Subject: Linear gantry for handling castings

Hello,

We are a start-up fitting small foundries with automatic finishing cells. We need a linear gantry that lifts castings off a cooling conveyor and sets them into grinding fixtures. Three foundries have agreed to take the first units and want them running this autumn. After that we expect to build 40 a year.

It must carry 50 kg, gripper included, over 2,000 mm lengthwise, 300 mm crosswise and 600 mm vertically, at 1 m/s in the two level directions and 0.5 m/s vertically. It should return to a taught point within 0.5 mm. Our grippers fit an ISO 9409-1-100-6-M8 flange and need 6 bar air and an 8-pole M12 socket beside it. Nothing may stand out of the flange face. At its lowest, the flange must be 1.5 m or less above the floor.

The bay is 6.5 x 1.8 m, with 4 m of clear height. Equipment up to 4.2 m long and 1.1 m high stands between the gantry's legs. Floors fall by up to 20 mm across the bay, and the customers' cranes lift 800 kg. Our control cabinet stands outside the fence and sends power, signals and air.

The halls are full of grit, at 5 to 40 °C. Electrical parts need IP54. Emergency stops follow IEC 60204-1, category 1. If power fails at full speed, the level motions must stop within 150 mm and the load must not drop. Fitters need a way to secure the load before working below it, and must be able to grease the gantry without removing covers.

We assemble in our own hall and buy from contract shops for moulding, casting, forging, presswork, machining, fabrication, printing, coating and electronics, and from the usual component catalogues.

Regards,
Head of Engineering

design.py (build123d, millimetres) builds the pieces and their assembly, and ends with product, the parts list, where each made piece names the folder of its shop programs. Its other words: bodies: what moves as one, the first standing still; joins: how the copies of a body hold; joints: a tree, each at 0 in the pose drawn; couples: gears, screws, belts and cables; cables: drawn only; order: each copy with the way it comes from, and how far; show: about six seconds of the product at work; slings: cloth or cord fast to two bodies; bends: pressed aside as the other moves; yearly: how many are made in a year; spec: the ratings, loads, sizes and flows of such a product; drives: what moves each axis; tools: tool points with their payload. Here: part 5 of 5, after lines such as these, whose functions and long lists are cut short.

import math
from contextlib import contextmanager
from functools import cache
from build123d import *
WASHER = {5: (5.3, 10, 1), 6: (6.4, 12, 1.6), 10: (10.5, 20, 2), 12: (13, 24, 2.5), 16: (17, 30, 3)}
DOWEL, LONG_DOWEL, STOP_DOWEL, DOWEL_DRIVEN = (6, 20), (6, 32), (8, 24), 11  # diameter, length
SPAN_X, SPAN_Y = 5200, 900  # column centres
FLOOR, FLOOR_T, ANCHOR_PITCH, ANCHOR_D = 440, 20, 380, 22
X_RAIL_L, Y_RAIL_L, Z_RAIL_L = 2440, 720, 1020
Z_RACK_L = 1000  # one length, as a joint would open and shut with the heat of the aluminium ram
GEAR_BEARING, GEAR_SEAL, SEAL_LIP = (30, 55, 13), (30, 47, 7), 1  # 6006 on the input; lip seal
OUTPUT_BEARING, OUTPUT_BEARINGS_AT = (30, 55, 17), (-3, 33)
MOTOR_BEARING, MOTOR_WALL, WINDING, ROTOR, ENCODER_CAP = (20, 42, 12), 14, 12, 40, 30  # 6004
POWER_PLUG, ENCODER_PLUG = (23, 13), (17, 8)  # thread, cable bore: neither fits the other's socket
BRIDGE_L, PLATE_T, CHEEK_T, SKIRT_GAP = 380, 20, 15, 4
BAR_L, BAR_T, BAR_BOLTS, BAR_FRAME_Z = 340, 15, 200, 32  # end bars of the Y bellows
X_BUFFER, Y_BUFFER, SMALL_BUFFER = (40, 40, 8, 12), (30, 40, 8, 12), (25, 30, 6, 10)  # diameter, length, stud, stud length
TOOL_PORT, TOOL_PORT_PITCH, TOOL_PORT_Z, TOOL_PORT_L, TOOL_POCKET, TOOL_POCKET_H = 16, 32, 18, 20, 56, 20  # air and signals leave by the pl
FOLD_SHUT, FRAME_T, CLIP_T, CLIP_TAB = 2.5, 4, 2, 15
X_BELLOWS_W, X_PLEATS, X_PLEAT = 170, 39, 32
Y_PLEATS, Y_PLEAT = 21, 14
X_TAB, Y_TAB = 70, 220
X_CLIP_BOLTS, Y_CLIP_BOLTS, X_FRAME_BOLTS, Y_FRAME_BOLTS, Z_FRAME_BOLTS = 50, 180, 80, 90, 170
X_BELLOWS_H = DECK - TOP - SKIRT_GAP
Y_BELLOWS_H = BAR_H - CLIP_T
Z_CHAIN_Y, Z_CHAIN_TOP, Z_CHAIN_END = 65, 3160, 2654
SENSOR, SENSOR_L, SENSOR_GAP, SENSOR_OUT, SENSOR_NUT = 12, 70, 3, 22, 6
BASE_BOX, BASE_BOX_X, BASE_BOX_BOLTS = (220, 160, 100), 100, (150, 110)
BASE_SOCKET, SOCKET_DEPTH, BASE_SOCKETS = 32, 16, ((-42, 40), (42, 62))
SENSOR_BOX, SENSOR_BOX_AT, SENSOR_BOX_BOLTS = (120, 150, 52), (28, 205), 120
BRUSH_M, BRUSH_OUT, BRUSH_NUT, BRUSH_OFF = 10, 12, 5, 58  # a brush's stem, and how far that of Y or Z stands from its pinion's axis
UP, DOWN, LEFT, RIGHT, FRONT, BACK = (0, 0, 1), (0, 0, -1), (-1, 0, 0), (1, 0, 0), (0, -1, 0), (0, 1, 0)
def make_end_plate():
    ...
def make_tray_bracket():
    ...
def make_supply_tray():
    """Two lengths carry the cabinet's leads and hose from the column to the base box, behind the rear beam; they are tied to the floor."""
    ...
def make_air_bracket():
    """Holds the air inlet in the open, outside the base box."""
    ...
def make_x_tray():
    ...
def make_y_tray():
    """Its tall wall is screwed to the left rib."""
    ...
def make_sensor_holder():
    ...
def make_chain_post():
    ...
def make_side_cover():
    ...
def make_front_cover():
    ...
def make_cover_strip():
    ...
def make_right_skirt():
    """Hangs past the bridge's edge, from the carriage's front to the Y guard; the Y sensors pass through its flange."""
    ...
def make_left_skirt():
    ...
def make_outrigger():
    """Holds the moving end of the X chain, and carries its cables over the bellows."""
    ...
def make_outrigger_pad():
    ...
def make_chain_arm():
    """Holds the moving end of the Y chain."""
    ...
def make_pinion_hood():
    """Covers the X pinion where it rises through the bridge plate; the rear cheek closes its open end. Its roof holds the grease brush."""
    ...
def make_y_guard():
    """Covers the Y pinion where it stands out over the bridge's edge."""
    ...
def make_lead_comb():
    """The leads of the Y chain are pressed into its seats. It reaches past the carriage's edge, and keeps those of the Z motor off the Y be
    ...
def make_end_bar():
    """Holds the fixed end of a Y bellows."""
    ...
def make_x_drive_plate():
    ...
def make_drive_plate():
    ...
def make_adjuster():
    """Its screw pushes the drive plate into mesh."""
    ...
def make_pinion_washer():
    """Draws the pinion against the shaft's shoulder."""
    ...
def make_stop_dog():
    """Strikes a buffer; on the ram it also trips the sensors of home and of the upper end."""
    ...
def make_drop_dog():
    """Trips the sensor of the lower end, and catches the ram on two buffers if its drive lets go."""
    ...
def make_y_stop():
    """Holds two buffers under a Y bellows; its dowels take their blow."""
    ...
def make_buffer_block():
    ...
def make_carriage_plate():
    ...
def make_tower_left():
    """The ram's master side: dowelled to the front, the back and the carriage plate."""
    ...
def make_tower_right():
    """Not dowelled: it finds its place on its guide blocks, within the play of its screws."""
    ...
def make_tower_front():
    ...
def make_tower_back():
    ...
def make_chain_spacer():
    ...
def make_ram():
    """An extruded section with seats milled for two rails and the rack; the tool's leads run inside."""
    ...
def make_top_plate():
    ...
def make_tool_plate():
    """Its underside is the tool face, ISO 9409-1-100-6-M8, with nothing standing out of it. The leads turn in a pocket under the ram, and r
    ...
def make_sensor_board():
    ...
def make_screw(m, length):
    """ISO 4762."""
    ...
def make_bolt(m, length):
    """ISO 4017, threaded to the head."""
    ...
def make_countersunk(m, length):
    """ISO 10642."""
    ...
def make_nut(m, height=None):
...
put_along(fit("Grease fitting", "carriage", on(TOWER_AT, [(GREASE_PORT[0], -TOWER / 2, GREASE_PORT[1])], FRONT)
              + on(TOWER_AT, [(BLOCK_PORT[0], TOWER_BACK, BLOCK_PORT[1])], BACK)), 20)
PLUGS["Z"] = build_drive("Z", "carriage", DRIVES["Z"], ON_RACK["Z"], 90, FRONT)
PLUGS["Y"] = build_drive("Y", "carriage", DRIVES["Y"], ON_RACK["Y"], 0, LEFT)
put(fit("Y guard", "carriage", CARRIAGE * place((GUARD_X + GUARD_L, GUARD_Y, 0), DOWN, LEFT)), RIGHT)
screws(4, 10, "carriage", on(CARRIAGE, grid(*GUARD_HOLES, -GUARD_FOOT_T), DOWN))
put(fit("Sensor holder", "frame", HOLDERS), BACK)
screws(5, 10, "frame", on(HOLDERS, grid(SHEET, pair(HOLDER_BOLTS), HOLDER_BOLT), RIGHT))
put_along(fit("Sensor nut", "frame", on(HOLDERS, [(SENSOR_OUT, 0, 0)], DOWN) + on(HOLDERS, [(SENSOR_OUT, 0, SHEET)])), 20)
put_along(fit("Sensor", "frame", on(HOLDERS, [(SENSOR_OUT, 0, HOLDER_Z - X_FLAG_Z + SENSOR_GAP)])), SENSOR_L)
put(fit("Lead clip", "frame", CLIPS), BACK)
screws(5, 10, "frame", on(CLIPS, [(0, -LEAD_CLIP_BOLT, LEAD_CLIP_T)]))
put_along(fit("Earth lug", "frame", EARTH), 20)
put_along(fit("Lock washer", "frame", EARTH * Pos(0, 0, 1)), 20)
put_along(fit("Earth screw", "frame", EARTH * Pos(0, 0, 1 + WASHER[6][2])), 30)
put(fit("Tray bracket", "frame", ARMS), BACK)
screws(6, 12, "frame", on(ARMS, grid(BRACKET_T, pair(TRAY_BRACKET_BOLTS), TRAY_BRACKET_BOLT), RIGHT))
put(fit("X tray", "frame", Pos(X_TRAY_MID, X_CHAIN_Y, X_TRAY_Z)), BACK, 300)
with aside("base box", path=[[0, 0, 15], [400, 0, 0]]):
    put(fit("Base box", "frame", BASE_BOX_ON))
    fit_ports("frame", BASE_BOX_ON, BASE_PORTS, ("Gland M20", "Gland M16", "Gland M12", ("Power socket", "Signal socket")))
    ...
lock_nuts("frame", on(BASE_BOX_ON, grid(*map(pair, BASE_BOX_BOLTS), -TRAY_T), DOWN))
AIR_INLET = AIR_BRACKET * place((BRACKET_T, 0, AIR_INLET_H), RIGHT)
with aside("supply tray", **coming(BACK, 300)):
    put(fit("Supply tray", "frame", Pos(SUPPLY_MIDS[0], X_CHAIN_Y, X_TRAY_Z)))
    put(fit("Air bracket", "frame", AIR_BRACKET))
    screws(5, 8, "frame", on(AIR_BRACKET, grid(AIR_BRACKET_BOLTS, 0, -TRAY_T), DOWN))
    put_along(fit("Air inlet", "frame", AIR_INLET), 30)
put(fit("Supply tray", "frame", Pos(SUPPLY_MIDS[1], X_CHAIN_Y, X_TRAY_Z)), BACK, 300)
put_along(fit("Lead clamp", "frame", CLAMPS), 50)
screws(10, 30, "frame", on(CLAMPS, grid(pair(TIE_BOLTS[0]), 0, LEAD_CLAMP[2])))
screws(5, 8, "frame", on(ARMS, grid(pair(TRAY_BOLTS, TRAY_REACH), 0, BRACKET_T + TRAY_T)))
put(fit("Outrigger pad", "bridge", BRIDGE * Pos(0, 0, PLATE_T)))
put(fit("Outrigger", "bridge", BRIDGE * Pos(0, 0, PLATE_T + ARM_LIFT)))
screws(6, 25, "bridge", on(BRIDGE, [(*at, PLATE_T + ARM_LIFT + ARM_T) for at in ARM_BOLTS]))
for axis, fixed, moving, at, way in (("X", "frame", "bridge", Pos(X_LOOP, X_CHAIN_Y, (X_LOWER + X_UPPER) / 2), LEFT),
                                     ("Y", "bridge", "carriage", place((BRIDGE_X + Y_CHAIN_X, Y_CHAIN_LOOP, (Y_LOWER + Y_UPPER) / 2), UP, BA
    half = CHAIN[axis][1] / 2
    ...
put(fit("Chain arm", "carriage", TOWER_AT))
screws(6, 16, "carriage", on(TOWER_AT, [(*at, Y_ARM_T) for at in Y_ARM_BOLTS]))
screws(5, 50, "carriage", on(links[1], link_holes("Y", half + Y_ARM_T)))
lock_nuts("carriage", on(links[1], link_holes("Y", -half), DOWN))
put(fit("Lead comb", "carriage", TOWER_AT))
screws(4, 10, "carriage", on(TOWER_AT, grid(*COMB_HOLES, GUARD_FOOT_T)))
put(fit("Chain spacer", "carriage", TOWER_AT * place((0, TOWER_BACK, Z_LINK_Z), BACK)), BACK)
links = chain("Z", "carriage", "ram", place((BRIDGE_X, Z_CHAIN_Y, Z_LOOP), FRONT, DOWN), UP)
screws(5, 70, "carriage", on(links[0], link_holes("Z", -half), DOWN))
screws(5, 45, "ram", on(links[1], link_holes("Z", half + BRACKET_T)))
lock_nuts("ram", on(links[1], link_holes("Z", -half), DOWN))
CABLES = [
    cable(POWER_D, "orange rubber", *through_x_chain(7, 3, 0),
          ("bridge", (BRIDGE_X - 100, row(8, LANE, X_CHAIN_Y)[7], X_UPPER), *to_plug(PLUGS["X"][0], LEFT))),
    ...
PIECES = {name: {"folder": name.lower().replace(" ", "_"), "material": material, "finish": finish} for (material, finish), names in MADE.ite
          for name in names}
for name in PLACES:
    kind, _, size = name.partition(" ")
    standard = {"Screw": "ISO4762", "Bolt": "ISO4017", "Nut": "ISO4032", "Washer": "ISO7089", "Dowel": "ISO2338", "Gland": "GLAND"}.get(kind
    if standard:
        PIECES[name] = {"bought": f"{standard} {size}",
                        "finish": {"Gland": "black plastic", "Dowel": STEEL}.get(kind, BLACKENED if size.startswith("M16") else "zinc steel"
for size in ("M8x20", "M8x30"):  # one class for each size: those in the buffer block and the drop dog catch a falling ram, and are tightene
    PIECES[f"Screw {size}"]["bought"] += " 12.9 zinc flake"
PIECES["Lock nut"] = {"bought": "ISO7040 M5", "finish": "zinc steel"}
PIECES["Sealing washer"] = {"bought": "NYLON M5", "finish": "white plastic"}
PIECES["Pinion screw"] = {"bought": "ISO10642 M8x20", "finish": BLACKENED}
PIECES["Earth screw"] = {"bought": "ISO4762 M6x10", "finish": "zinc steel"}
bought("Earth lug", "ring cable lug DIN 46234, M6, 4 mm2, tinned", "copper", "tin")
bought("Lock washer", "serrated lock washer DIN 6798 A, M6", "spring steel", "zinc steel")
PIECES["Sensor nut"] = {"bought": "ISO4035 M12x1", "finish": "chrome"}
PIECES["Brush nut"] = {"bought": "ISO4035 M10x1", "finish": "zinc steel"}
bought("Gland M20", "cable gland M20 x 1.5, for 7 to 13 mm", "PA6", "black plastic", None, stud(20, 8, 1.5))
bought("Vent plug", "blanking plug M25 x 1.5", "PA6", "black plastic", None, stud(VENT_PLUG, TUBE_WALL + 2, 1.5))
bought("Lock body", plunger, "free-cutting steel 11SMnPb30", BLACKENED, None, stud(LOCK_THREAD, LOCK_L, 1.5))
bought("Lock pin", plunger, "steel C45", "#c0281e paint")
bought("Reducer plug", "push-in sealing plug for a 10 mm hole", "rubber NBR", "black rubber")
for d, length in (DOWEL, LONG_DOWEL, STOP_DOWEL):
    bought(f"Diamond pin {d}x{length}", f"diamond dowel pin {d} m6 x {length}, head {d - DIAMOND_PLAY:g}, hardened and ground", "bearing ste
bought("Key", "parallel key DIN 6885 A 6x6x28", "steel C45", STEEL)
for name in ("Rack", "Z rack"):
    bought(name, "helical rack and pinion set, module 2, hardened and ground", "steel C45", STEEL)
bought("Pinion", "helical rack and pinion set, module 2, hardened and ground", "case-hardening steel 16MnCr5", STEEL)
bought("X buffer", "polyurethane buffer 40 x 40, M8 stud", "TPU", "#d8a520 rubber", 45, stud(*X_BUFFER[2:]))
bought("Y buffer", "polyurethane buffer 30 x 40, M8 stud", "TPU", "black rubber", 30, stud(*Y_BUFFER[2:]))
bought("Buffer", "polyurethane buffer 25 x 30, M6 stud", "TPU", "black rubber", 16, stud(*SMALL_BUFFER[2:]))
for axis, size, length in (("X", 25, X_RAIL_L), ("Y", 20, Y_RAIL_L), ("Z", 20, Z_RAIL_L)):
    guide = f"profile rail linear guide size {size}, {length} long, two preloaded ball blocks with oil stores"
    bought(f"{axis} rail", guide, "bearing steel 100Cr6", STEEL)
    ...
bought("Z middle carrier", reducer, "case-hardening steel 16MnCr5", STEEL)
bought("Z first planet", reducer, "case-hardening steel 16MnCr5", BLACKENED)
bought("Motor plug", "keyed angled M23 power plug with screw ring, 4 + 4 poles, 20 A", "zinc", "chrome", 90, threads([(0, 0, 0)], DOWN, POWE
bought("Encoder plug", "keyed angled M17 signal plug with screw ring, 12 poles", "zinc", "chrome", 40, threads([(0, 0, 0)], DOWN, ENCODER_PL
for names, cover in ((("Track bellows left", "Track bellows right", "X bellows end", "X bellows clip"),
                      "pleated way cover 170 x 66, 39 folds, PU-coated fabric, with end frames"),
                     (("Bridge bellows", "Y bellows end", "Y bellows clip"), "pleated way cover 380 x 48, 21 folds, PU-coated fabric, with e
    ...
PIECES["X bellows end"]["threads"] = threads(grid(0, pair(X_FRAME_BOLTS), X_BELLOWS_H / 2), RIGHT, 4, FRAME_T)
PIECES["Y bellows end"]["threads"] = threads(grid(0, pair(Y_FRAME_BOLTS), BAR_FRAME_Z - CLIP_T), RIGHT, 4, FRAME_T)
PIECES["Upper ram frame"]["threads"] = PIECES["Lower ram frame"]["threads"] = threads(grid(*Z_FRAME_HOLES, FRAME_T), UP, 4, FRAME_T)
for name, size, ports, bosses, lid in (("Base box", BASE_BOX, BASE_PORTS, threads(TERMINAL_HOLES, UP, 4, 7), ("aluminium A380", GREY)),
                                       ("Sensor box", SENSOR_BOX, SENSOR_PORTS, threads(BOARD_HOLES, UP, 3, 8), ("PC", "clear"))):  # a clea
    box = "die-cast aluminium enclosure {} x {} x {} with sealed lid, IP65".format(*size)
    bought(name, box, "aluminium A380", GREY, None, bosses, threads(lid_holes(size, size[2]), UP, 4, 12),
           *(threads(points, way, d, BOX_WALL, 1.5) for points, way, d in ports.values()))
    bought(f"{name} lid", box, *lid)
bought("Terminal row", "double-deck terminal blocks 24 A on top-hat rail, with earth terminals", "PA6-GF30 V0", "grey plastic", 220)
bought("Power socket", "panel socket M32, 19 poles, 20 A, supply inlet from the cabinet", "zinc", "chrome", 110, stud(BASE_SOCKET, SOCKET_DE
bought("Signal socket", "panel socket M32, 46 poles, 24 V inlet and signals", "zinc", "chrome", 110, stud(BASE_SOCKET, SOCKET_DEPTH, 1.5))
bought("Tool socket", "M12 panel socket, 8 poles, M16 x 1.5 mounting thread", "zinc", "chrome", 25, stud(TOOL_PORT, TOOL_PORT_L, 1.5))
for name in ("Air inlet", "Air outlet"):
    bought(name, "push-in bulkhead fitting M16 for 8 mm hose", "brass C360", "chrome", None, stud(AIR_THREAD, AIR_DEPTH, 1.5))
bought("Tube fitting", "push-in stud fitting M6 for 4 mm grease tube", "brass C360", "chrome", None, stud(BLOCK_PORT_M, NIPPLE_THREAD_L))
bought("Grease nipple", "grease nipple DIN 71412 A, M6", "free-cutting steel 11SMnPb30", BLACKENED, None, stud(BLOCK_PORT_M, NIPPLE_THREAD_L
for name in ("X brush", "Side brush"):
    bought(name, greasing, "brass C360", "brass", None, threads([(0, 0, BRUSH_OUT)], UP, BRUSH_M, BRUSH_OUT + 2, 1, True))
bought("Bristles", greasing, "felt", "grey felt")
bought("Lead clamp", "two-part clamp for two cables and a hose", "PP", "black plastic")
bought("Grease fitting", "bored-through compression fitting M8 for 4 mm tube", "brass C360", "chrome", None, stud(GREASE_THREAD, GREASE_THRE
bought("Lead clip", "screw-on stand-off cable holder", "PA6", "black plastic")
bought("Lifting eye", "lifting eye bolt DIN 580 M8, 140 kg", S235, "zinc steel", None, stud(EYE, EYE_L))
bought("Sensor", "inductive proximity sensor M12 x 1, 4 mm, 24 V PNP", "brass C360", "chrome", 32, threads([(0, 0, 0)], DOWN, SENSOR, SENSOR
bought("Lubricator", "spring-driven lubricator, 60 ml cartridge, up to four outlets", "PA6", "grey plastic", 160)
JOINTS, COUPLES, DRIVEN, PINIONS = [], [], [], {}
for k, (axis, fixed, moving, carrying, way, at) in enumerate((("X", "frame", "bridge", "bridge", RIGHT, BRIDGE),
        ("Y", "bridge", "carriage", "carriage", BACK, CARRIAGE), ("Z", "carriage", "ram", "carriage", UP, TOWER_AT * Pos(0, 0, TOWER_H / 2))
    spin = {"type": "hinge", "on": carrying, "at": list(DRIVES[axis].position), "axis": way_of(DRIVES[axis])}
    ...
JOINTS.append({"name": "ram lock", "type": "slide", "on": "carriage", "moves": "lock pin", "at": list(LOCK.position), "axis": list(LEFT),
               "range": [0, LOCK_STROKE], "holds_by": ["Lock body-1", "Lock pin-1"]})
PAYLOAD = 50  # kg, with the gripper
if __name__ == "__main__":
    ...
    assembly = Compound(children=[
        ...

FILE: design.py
        *[at * make_y_tray() for at in PLACES["Y tray"]],  # Y tray
        *[at * make_reducer_housing("X") for at in PLACES["X reducer housing"]],  # X reducer housing
        *[at * make_seal() for at in PLACES["X reducer seal"]],  # X reducer seal
        *[at * make_ring(*OUTPUT_BEARING) for at in PLACES["X taper roller bearing"]],  # X taper roller bearing
        *[at * make_ring(*GEAR_BEARING) for at in PLACES["X reducer bearing"]],  # X reducer bearing
        *[at * make_output_shaft("X") for at in PLACES["X output shaft"]],  # X output shaft
        *[at * make_planet("X", 0) for at in PLACES["X planet"]],  # X planet
        *[at * make_input_hub("X") for at in PLACES["X input hub"]],  # X input hub
        *[at * make_x_drive_plate() for at in PLACES["X drive plate"]],  # X drive plate
        *[at * make_key() for at in PLACES["Key"]],  # Key
        *[at * make_pinion() for at in PLACES["Pinion"]],  # Pinion
        *[at * make_pinion_washer() for at in PLACES["Pinion washer"]],  # Pinion washer
        *[at * make_countersunk(8, 20) for at in PLACES["Pinion screw"]],  # Pinion screw
        *[at * make_motor_case("X") for at in PLACES["X motor case"]],  # X motor case
        *[at * make_stator("X") for at in PLACES["X motor stator"]],  # X motor stator
        *[at * make_ring(*MOTOR_BEARING) for at in PLACES["X motor bearing"]],  # X motor bearing
        *[at * make_encoder() for at in PLACES["X encoder"]],  # X encoder
        *[at * make_encoder_cap() for at in PLACES["X encoder cap"]],  # X encoder cap
        *[at * make_brake("X") for at in PLACES["X brake"]],  # X brake
        *[at * make_rotor("X") for at in PLACES["X motor rotor"]],  # X motor rotor
        *[at * make_reducer_plug() for at in PLACES["Reducer plug"]],  # Reducer plug
        *[at * make_adjuster() for at in PLACES["Adjuster"]],  # Adjuster
        *[at * make_plug(*POWER_PLUG) for at in PLACES["Motor plug"]],  # Motor plug
        *[at * make_plug(*ENCODER_PLUG) for at in PLACES["Encoder plug"]],  # Encoder plug
        *[at * make_pinion_hood() for at in PLACES["Pinion hood"]],  # Pinion hood
        *[at * make_x_brush() for at in PLACES["X brush"]],  # X brush
        *[at * make_side_brush() for at in PLACES["Side brush"]],  # Side brush
        *[at * make_bristles() for at in PLACES["Bristles"]],  # Bristles
        *[at * make_nut(BRUSH_M, BRUSH_NUT) for at in PLACES["Brush nut"]],  # Brush nut
        *[at * make_rail(20, Y_RAIL_L) for at in PLACES["Y rail"]],  # Y rail
        *[at * make_guide_block(20) for at in PLACES["Y guide block"]],  # Y guide block
        *[at * make_y_stop() for at in PLACES["Y stop"]],  # Y stop
        *[at * make_end_bar() for at in PLACES["End bar"]],  # End bar
        *[at * make_ram() for at in PLACES["Ram"]],  # Ram
        *[at * make_rail(20, Z_RAIL_L) for at in PLACES["Z rail"]],  # Z rail
        *[at * make_guide_block(20) for at in PLACES["Z guide block"]],  # Z guide block
        *[at * make_rack(Z_RACK_L) for at in PLACES["Z rack"]],  # Z rack
        *[at * make_stop_dog() for at in PLACES["Stop dog"]],  # Stop dog
        *[at * make_drop_dog() for at in PLACES["Drop dog"]],  # Drop dog
        *[at * make_tower_left() for at in PLACES["Tower left"]],  # Tower left
        *[at * make_tower_right() for at in PLACES["Tower right"]],  # Tower right
        *[at * make_tower_front() for at in PLACES["Tower front"]],  # Tower front
        *[at * make_buffer_block() for at in PLACES["Buffer block"]],  # Buffer block

        *[at * make_buffer(*SMALL_BUFFER) for at in PLACES["Buffer"]],  # Buffer
        *[at * make_tower_back() for at in PLACES["Tower back"]],  # Tower back
        *[at * make_carriage_plate() for at in PLACES["Carriage plate"]],  # Carriage plate
        *[at * make_lock_body() for at in PLACES["Lock body"]],  # Lock body
        *[at * make_lock_pin() for at in PLACES["Lock pin"]],  # Lock pin
        *[at * make_buffer(*Y_BUFFER) for at in PLACES["Y buffer"]],  # Y buffer
        *[at * make_right_skirt() for at in PLACES["Right skirt"]],  # Right skirt
        *[at * make_left_skirt() for at in PLACES["Left skirt"]],  # Left skirt
        *[at * make_side_cover() for at in PLACES["Side cover"]],  # Side cover
        *[at * make_front_cover() for at in PLACES["Front cover"]],  # Front cover
        *[at * make_cover_strip() for at in PLACES["Cover strip"]],  # Cover strip
        *[at * make_bellows_end(BRIDGE_L, Y_BELLOWS_H, Y_FRAME_BOLTS, BAR_FRAME_Z - CLIP_T) for at in PLACES["Y bellows end"]],  # Y bellows end
        *[at * make_bellows_clip(BRIDGE_L, Y_BELLOWS_H, Y_PLEAT, Y_TAB, Y_CLIP_BOLTS) for at in PLACES["Y bellows clip"]],  # Y bellows clip
        *[at * make_end_plate() for at in PLACES["End plate"]],  # End plate
        *[at * make_bellows_end(X_BELLOWS_W, X_BELLOWS_H, X_FRAME_BOLTS, X_BELLOWS_H / 2) for at in PLACES["X bellows end"]],  # X bellows end
        *[at * make_bellows_clip(X_BELLOWS_W, X_BELLOWS_H, X_PLEAT, X_TAB, X_CLIP_BOLTS) for at in PLACES["X bellows clip"]],  # X bellows clip
        *[at * make_collar_frame() for at in PLACES["Collar frame"]],  # Collar frame
        *[at * make_ram_frame() for at in PLACES["Upper ram frame"]],  # Upper ram frame
        *[at * make_hanger_frame() for at in PLACES["Hanger frame"]],  # Hanger frame
        *[at * make_ram_frame() for at in PLACES["Lower ram frame"]],  # Lower ram frame
        *[at * make_top_plate() for at in PLACES["Top plate"]],  # Top plate
        *[at * make_lifting_eye() for at in PLACES["Lifting eye"]],  # Lifting eye
        *[at * make_chain_post() for at in PLACES["Chain post"]],  # Chain post
        *[at * make_tool_plate() for at in PLACES["Tool plate"]],  # Tool plate
        *[at * make_air_inlet() for at in PLACES["Air outlet"]],  # Air outlet
        *[at * make_socket(TOOL_PORT, TOOL_PORT_L, 12) for at in PLACES["Tool socket"]],  # Tool socket
        *[at * make_sensor() for at in PLACES["Sensor"]],  # Sensor
        *[at * make_nut(SENSOR, SENSOR_NUT) for at in PLACES["Sensor nut"]],  # Sensor nut
        *[at * make_sensor_box() for at in PLACES["Sensor box"]],  # Sensor box
        *[at * make_ring(*WASHER[5]) for at in PLACES["Sealing washer"]],  # Sealing washer
        *[at * make_sensor_board() for at in PLACES["Sensor board"]],  # Sensor board
        *[at * make_lid(SENSOR_BOX) for at in PLACES["Sensor box lid"]],  # Sensor box lid
        *[at * make_lubricator() for at in PLACES["Lubricator"]],  # Lubricator
        *[at * make_grease_fitting() for at in PLACES["Grease fitting"]],  # Grease fitting
        *[at * make_tube_fitting() for at in PLACES["Tube fitting"]],  # Tube fitting
        *[at * make_nipple() for at in PLACES["Grease nipple"]],  # Grease nipple
        *[at * make_reducer_housing("Z") for at in PLACES["Z reducer housing"]],  # Z reducer housing
        *[at * make_seal() for at in PLACES["Z reducer seal"]],  # Z reducer seal
        *[at * make_ring(*OUTPUT_BEARING) for at in PLACES["Z taper roller bearing"]],  # Z taper roller bearing
        *[at * make_ring(*GEAR_BEARING) for at in PLACES["Z reducer bearing"]],  # Z reducer bearing
        *[at * make_output_shaft("Z") for at in PLACES["Z output shaft"]],  # Z output shaft
        *[at * make_planet("Z", 0) for at in PLACES["Z planet"]],  # Z planet
        *[at * make_middle_carrier() for at in PLACES["Z middle carrier"]],  # Z middle carrier
        *[at * make_planet("Z", 1) for at in PLACES["Z first planet"]],  # Z first planet
        *[at * make_input_hub("Z") for at in PLACES["Z input hub"]],  # Z input hub
        *[at * make_drive_plate() for at in PLACES["Drive plate"]],  # Drive plate
        *[at * make_motor_case("Z") for at in PLACES["Z motor case"]],  # Z motor case
        *[at * make_stator("Z") for at in PLACES["Z motor stator"]],  # Z motor stator
        *[at * make_ring(*MOTOR_BEARING) for at in PLACES["Z motor bearing"]],  # Z motor bearing
        *[at * make_encoder() for at in PLACES["Z encoder"]],  # Z encoder
        *[at * make_encoder_cap() for at in PLACES["Z encoder cap"]],  # Z encoder cap
        *[at * make_brake("Z") for at in PLACES["Z brake"]],  # Z brake
        *[at * make_rotor("Z") for at in PLACES["Z motor rotor"]],  # Z motor rotor
        *[at * make_reducer_housing("Y") for at in PLACES["Y reducer housing"]],  # Y reducer housing
        *[at * make_seal() for at in PLACES["Y reducer seal"]],  # Y reducer seal
        *[at * make_ring(*OUTPUT_BEARING) for at in PLACES["Y taper roller bearing"]],  # Y taper roller bearing
        *[at * make_ring(*GEAR_BEARING) for at in PLACES["Y reducer bearing"]],  # Y reducer bearing
        *[at * make_output_shaft("Y") for at in PLACES["Y output shaft"]],  # Y output shaft
        *[at * make_planet("Y", 0) for at in PLACES["Y planet"]],  # Y planet
        *[at * make_input_hub("Y") for at in PLACES["Y input hub"]],  # Y input hub
        *[at * make_motor_case("Y") for at in PLACES["Y motor case"]],  # Y motor case
        *[at * make_stator("Y") for at in PLACES["Y motor stator"]],  # Y motor stator
        *[at * make_ring(*MOTOR_BEARING) for at in PLACES["Y motor bearing"]],  # Y motor bearing
        *[at * make_encoder() for at in PLACES["Y encoder"]],  # Y encoder
        *[at * make_encoder_cap() for at in PLACES["Y encoder cap"]],  # Y encoder cap
        *[at * make_brake("Y") for at in PLACES["Y brake"]],  # Y brake
        *[at * make_rotor("Y") for at in PLACES["Y motor rotor"]],  # Y motor rotor
        *[at * make_y_guard() for at in PLACES["Y guard"]],  # Y guard
        *[at * make_sensor_holder() for at in PLACES["Sensor holder"]],  # Sensor holder
        *[at * make_lead_clip() for at in PLACES["Lead clip"]],  # Lead clip
        *[at * make_earth_lug() for at in PLACES["Earth lug"]],  # Earth lug
        *[at * make_ring(*WASHER[6]) for at in PLACES["Lock washer"]],  # Lock washer
        *[at * make_screw(6, 10) for at in PLACES["Earth screw"]],  # Earth screw
        *[at * make_tray_bracket() for at in PLACES["Tray bracket"]],  # Tray bracket
        *[at * make_x_tray() for at in PLACES["X tray"]],  # X tray
        *[at * make_supply_tray() for at in PLACES["Supply tray"]],  # Supply tray
        *[at * make_air_bracket() for at in PLACES["Air bracket"]],  # Air bracket
        *[at * make_lead_clamp() for at in PLACES["Lead clamp"]],  # Lead clamp
        *[at * make_base_box() for at in PLACES["Base box"]],  # Base box
        *[at * make_socket(BASE_SOCKET, SOCKET_DEPTH, BASE_SOCKET) for at in PLACES["Power socket"]],  # Power socket
        *[at * make_socket(BASE_SOCKET, SOCKET_DEPTH, BASE_SOCKET) for at in PLACES["Signal socket"]],  # Signal socket
        *[at * make_air_inlet() for at in PLACES["Air inlet"]],  # Air inlet
        *[at * make_terminals() for at in PLACES["Terminal row"]],  # Terminal row
        *[at * make_lid(BASE_BOX) for at in PLACES["Base box lid"]],  # Base box lid
        *[at * make_lock_nut(5) for at in PLACES["Lock nut"]],  # Lock nut
        *[at * make_outrigger_pad() for at in PLACES["Outrigger pad"]],  # Outrigger pad
        *[at * make_outrigger() for at in PLACES["Outrigger"]],  # Outrigger
        *[at * make_end_link("X") for at in PLACES["X end link"]],  # X end link
        *[at * make_end_link("Y") for at in PLACES["Y end link"]],  # Y end link
        *[at * make_chain_arm() for at in PLACES["Chain arm"]],  # Chain arm
        *[at * make_lead_comb() for at in PLACES["Lead comb"]],  # Lead comb
        *[at * make_chain_spacer() for at in PLACES["Chain spacer"]],  # Chain spacer
        *[at * make_end_link("Z") for at in PLACES["Z end link"]],  # Z end link
        *[at * make_bolt(16, 100) for at in PLACES["Bolt M16x100"]],  # Bolt M16x100
        *[at * make_dowel(*DOWEL) for at in PLACES["Dowel 6x20"]],  # Dowel 6x20
        *[at * make_dowel(*LONG_DOWEL) for at in PLACES["Dowel 6x32"]],  # Dowel 6x32
        *[at * make_dowel(*STOP_DOWEL) for at in PLACES["Dowel 8x24"]],  # Dowel 8x24
        *[at * make_dowel(10, 28) for at in PLACES["Dowel 10x28"]],  # Dowel 10x28
        *[at * make_diamond_pin(*DOWEL) for at in PLACES["Diamond pin 6x20"]],  # Diamond pin 6x20
        *[at * make_diamond_pin(*LONG_DOWEL) for at in PLACES["Diamond pin 6x32"]],  # Diamond pin 6x32
        *[at * make_diamond_pin(*STOP_DOWEL) for at in PLACES["Diamond pin 8x24"]],  # Diamond pin 8x24
        *[at * make_gland(12) for at in PLACES["Gland M12"]],  # Gland M12
        *[at * make_gland(16) for at in PLACES["Gland M16"]],  # Gland M16
        *[at * make_gland(20) for at in PLACES["Gland M20"]],  # Gland M20
        *[at * make_nut(6) for at in PLACES["Nut M6"]],  # Nut M6
        *[at * make_nut(12) for at in PLACES["Nut M12"]],  # Nut M12
        *[at * make_nut(16) for at in PLACES["Nut M16"]],  # Nut M16
        *[at * make_screw(3, 8) for at in PLACES["Screw M3x8"]],  # Screw M3x8
        *[at * make_screw(4, 8) for at in PLACES["Screw M4x8"]],  # Screw M4x8
        *[at * make_screw(4, 10) for at in PLACES["Screw M4x10"]],  # Screw M4x10
        *[at * make_screw(4, 12) for at in PLACES["Screw M4x12"]],  # Screw M4x12
        *[at * make_screw(4, 16) for at in PLACES["Screw M4x16"]],  # Screw M4x16
        *[at * make_screw(4, 20) for at in PLACES["Screw M4x20"]],  # Screw M4x20
        *[at * make_screw(5, 8) for at in PLACES["Screw M5x8"]],  # Screw M5x8
        *[at * make_screw(5, 10) for at in PLACES["Screw M5x10"]],  # Screw M5x10
        *[at * make_screw(5, 12) for at in PLACES["Screw M5x12"]],  # Screw M5x12
        *[at * make_screw(5, 16) for at in PLACES["Screw M5x16"]],  # Screw M5x16
        *[at * make_screw(5, 20) for at in PLACES["Screw M5x20"]],  # Screw M5x20
        *[at * make_screw(5, 45) for at in PLACES["Screw M5x45"]],  # Screw M5x45
        *[at * make_screw(5, 50) for at in PLACES["Screw M5x50"]],  # Screw M5x50
        *[at * make_screw(5, 70) for at in PLACES["Screw M5x70"]],  # Screw M5x70
        *[at * make_screw(6, 10) for at in PLACES["Screw M6x10"]],  # Screw M6x10
        *[at * make_screw(6, 12) for at in PLACES["Screw M6x12"]],  # Screw M6x12
        *[at * make_screw(6, 16) for at in PLACES["Screw M6x16"]],  # Screw M6x16
        *[at * make_screw(6, 20) for at in PLACES["Screw M6x20"]],  # Screw M6x20
        *[at * make_screw(6, 25) for at in PLACES["Screw M6x25"]],  # Screw M6x25
        *[at * make_screw(6, 30) for at in PLACES["Screw M6x30"]],  # Screw M6x30
        *[at * make_screw(6, 40) for at in PLACES["Screw M6x40"]],  # Screw M6x40
        *[at * make_screw(6, 55) for at in PLACES["Screw M6x55"]],  # Screw M6x55
        *[at * make_screw(8, 20) for at in PLACES["Screw M8x20"]],  # Screw M8x20
        *[at * make_screw(8, 30) for at in PLACES["Screw M8x30"]],  # Screw M8x30
        *[at * make_screw(8, 40) for at in PLACES["Screw M8x40"]],  # Screw M8x40
        *[at * make_screw(10, 25) for at in PLACES["Screw M10x25"]],  # Screw M10x25
        *[at * make_screw(10, 30) for at in PLACES["Screw M10x30"]],  # Screw M10x30
        *[at * make_screw(12, 30) for at in PLACES["Screw M12x30"]],  # Screw M12x30
        *[at * make_screw(12, 45) for at in PLACES["Screw M12x45"]],  # Screw M12x45
        *[at * make_ring(*WASHER[6]) for at in PLACES["Washer M6"]],  # Washer M6
        *[at * make_ring(*WASHER[10]) for at in PLACES["Washer M10"]],  # Washer M10
        *[at * make_ring(*WASHER[12]) for at in PLACES["Washer M12"]],  # Washer M12
        *[at * make_ring(*WASHER[16]) for at in PLACES["Washer M16"]],  # Washer M16
    ])

product = {
    "name": "Linear gantry workpiece manipulator",
    "yearly": 40,
    "pieces": PIECES,
    "bodies": BODIES,
    "joins": JOINS,
    "joints": JOINTS,
    "couples": COUPLES,
    "drives": DRIVEN,
    "bends": [[BRUSHES[axis], PINIONS[axis]] for axis in BRUSHES],
    "slings": SLINGS,
    "tools": [{"on": "Tool plate-1", "at": list(TOOL_FACE.position), "payload_kg": PAYLOAD}],
    "cables": CABLES,
    "order": STEPS[0],
    "show": [{"move": {"Z": 400, "X": -600, "Y": -140}, "seconds": 1.2}, {"move": {"Z": 0}, "seconds": 1.2}, {"move": {"Z": 400}, "seconds": 1.2},
             {"move": {"X": 800, "Y": 140}, "seconds": 2.1}, {"move": {"Z": 0}, "seconds": 1.2}, {"move": {"X": 0, "Y": 0}, "seconds": 1.2}],
    "spec": {"grams": 1100000,
             "ip": 54,  # of motors, boxes and sensors; the bellows only keep dust and splashes off the guides
             "size": [SPAN_X + FLOOR, None, Z_CHAIN_TOP], "mates": [["Tool plate-1", "PCD 100"]],
             "flows": [{"of": "air", "bar": 6, "in": list((AIR_INLET * Pos(0, 0, 8)).position), "out": list((AIR_OUTLET * Pos(0, 0, 8)).position), "bore": 5}],
             "loads": [{"on": "Tool plate-1", "newtons": round(PAYLOAD * (9.81 + 2)), "way": list(DOWN), "at": list(TOOL_FACE.position)}]},
}
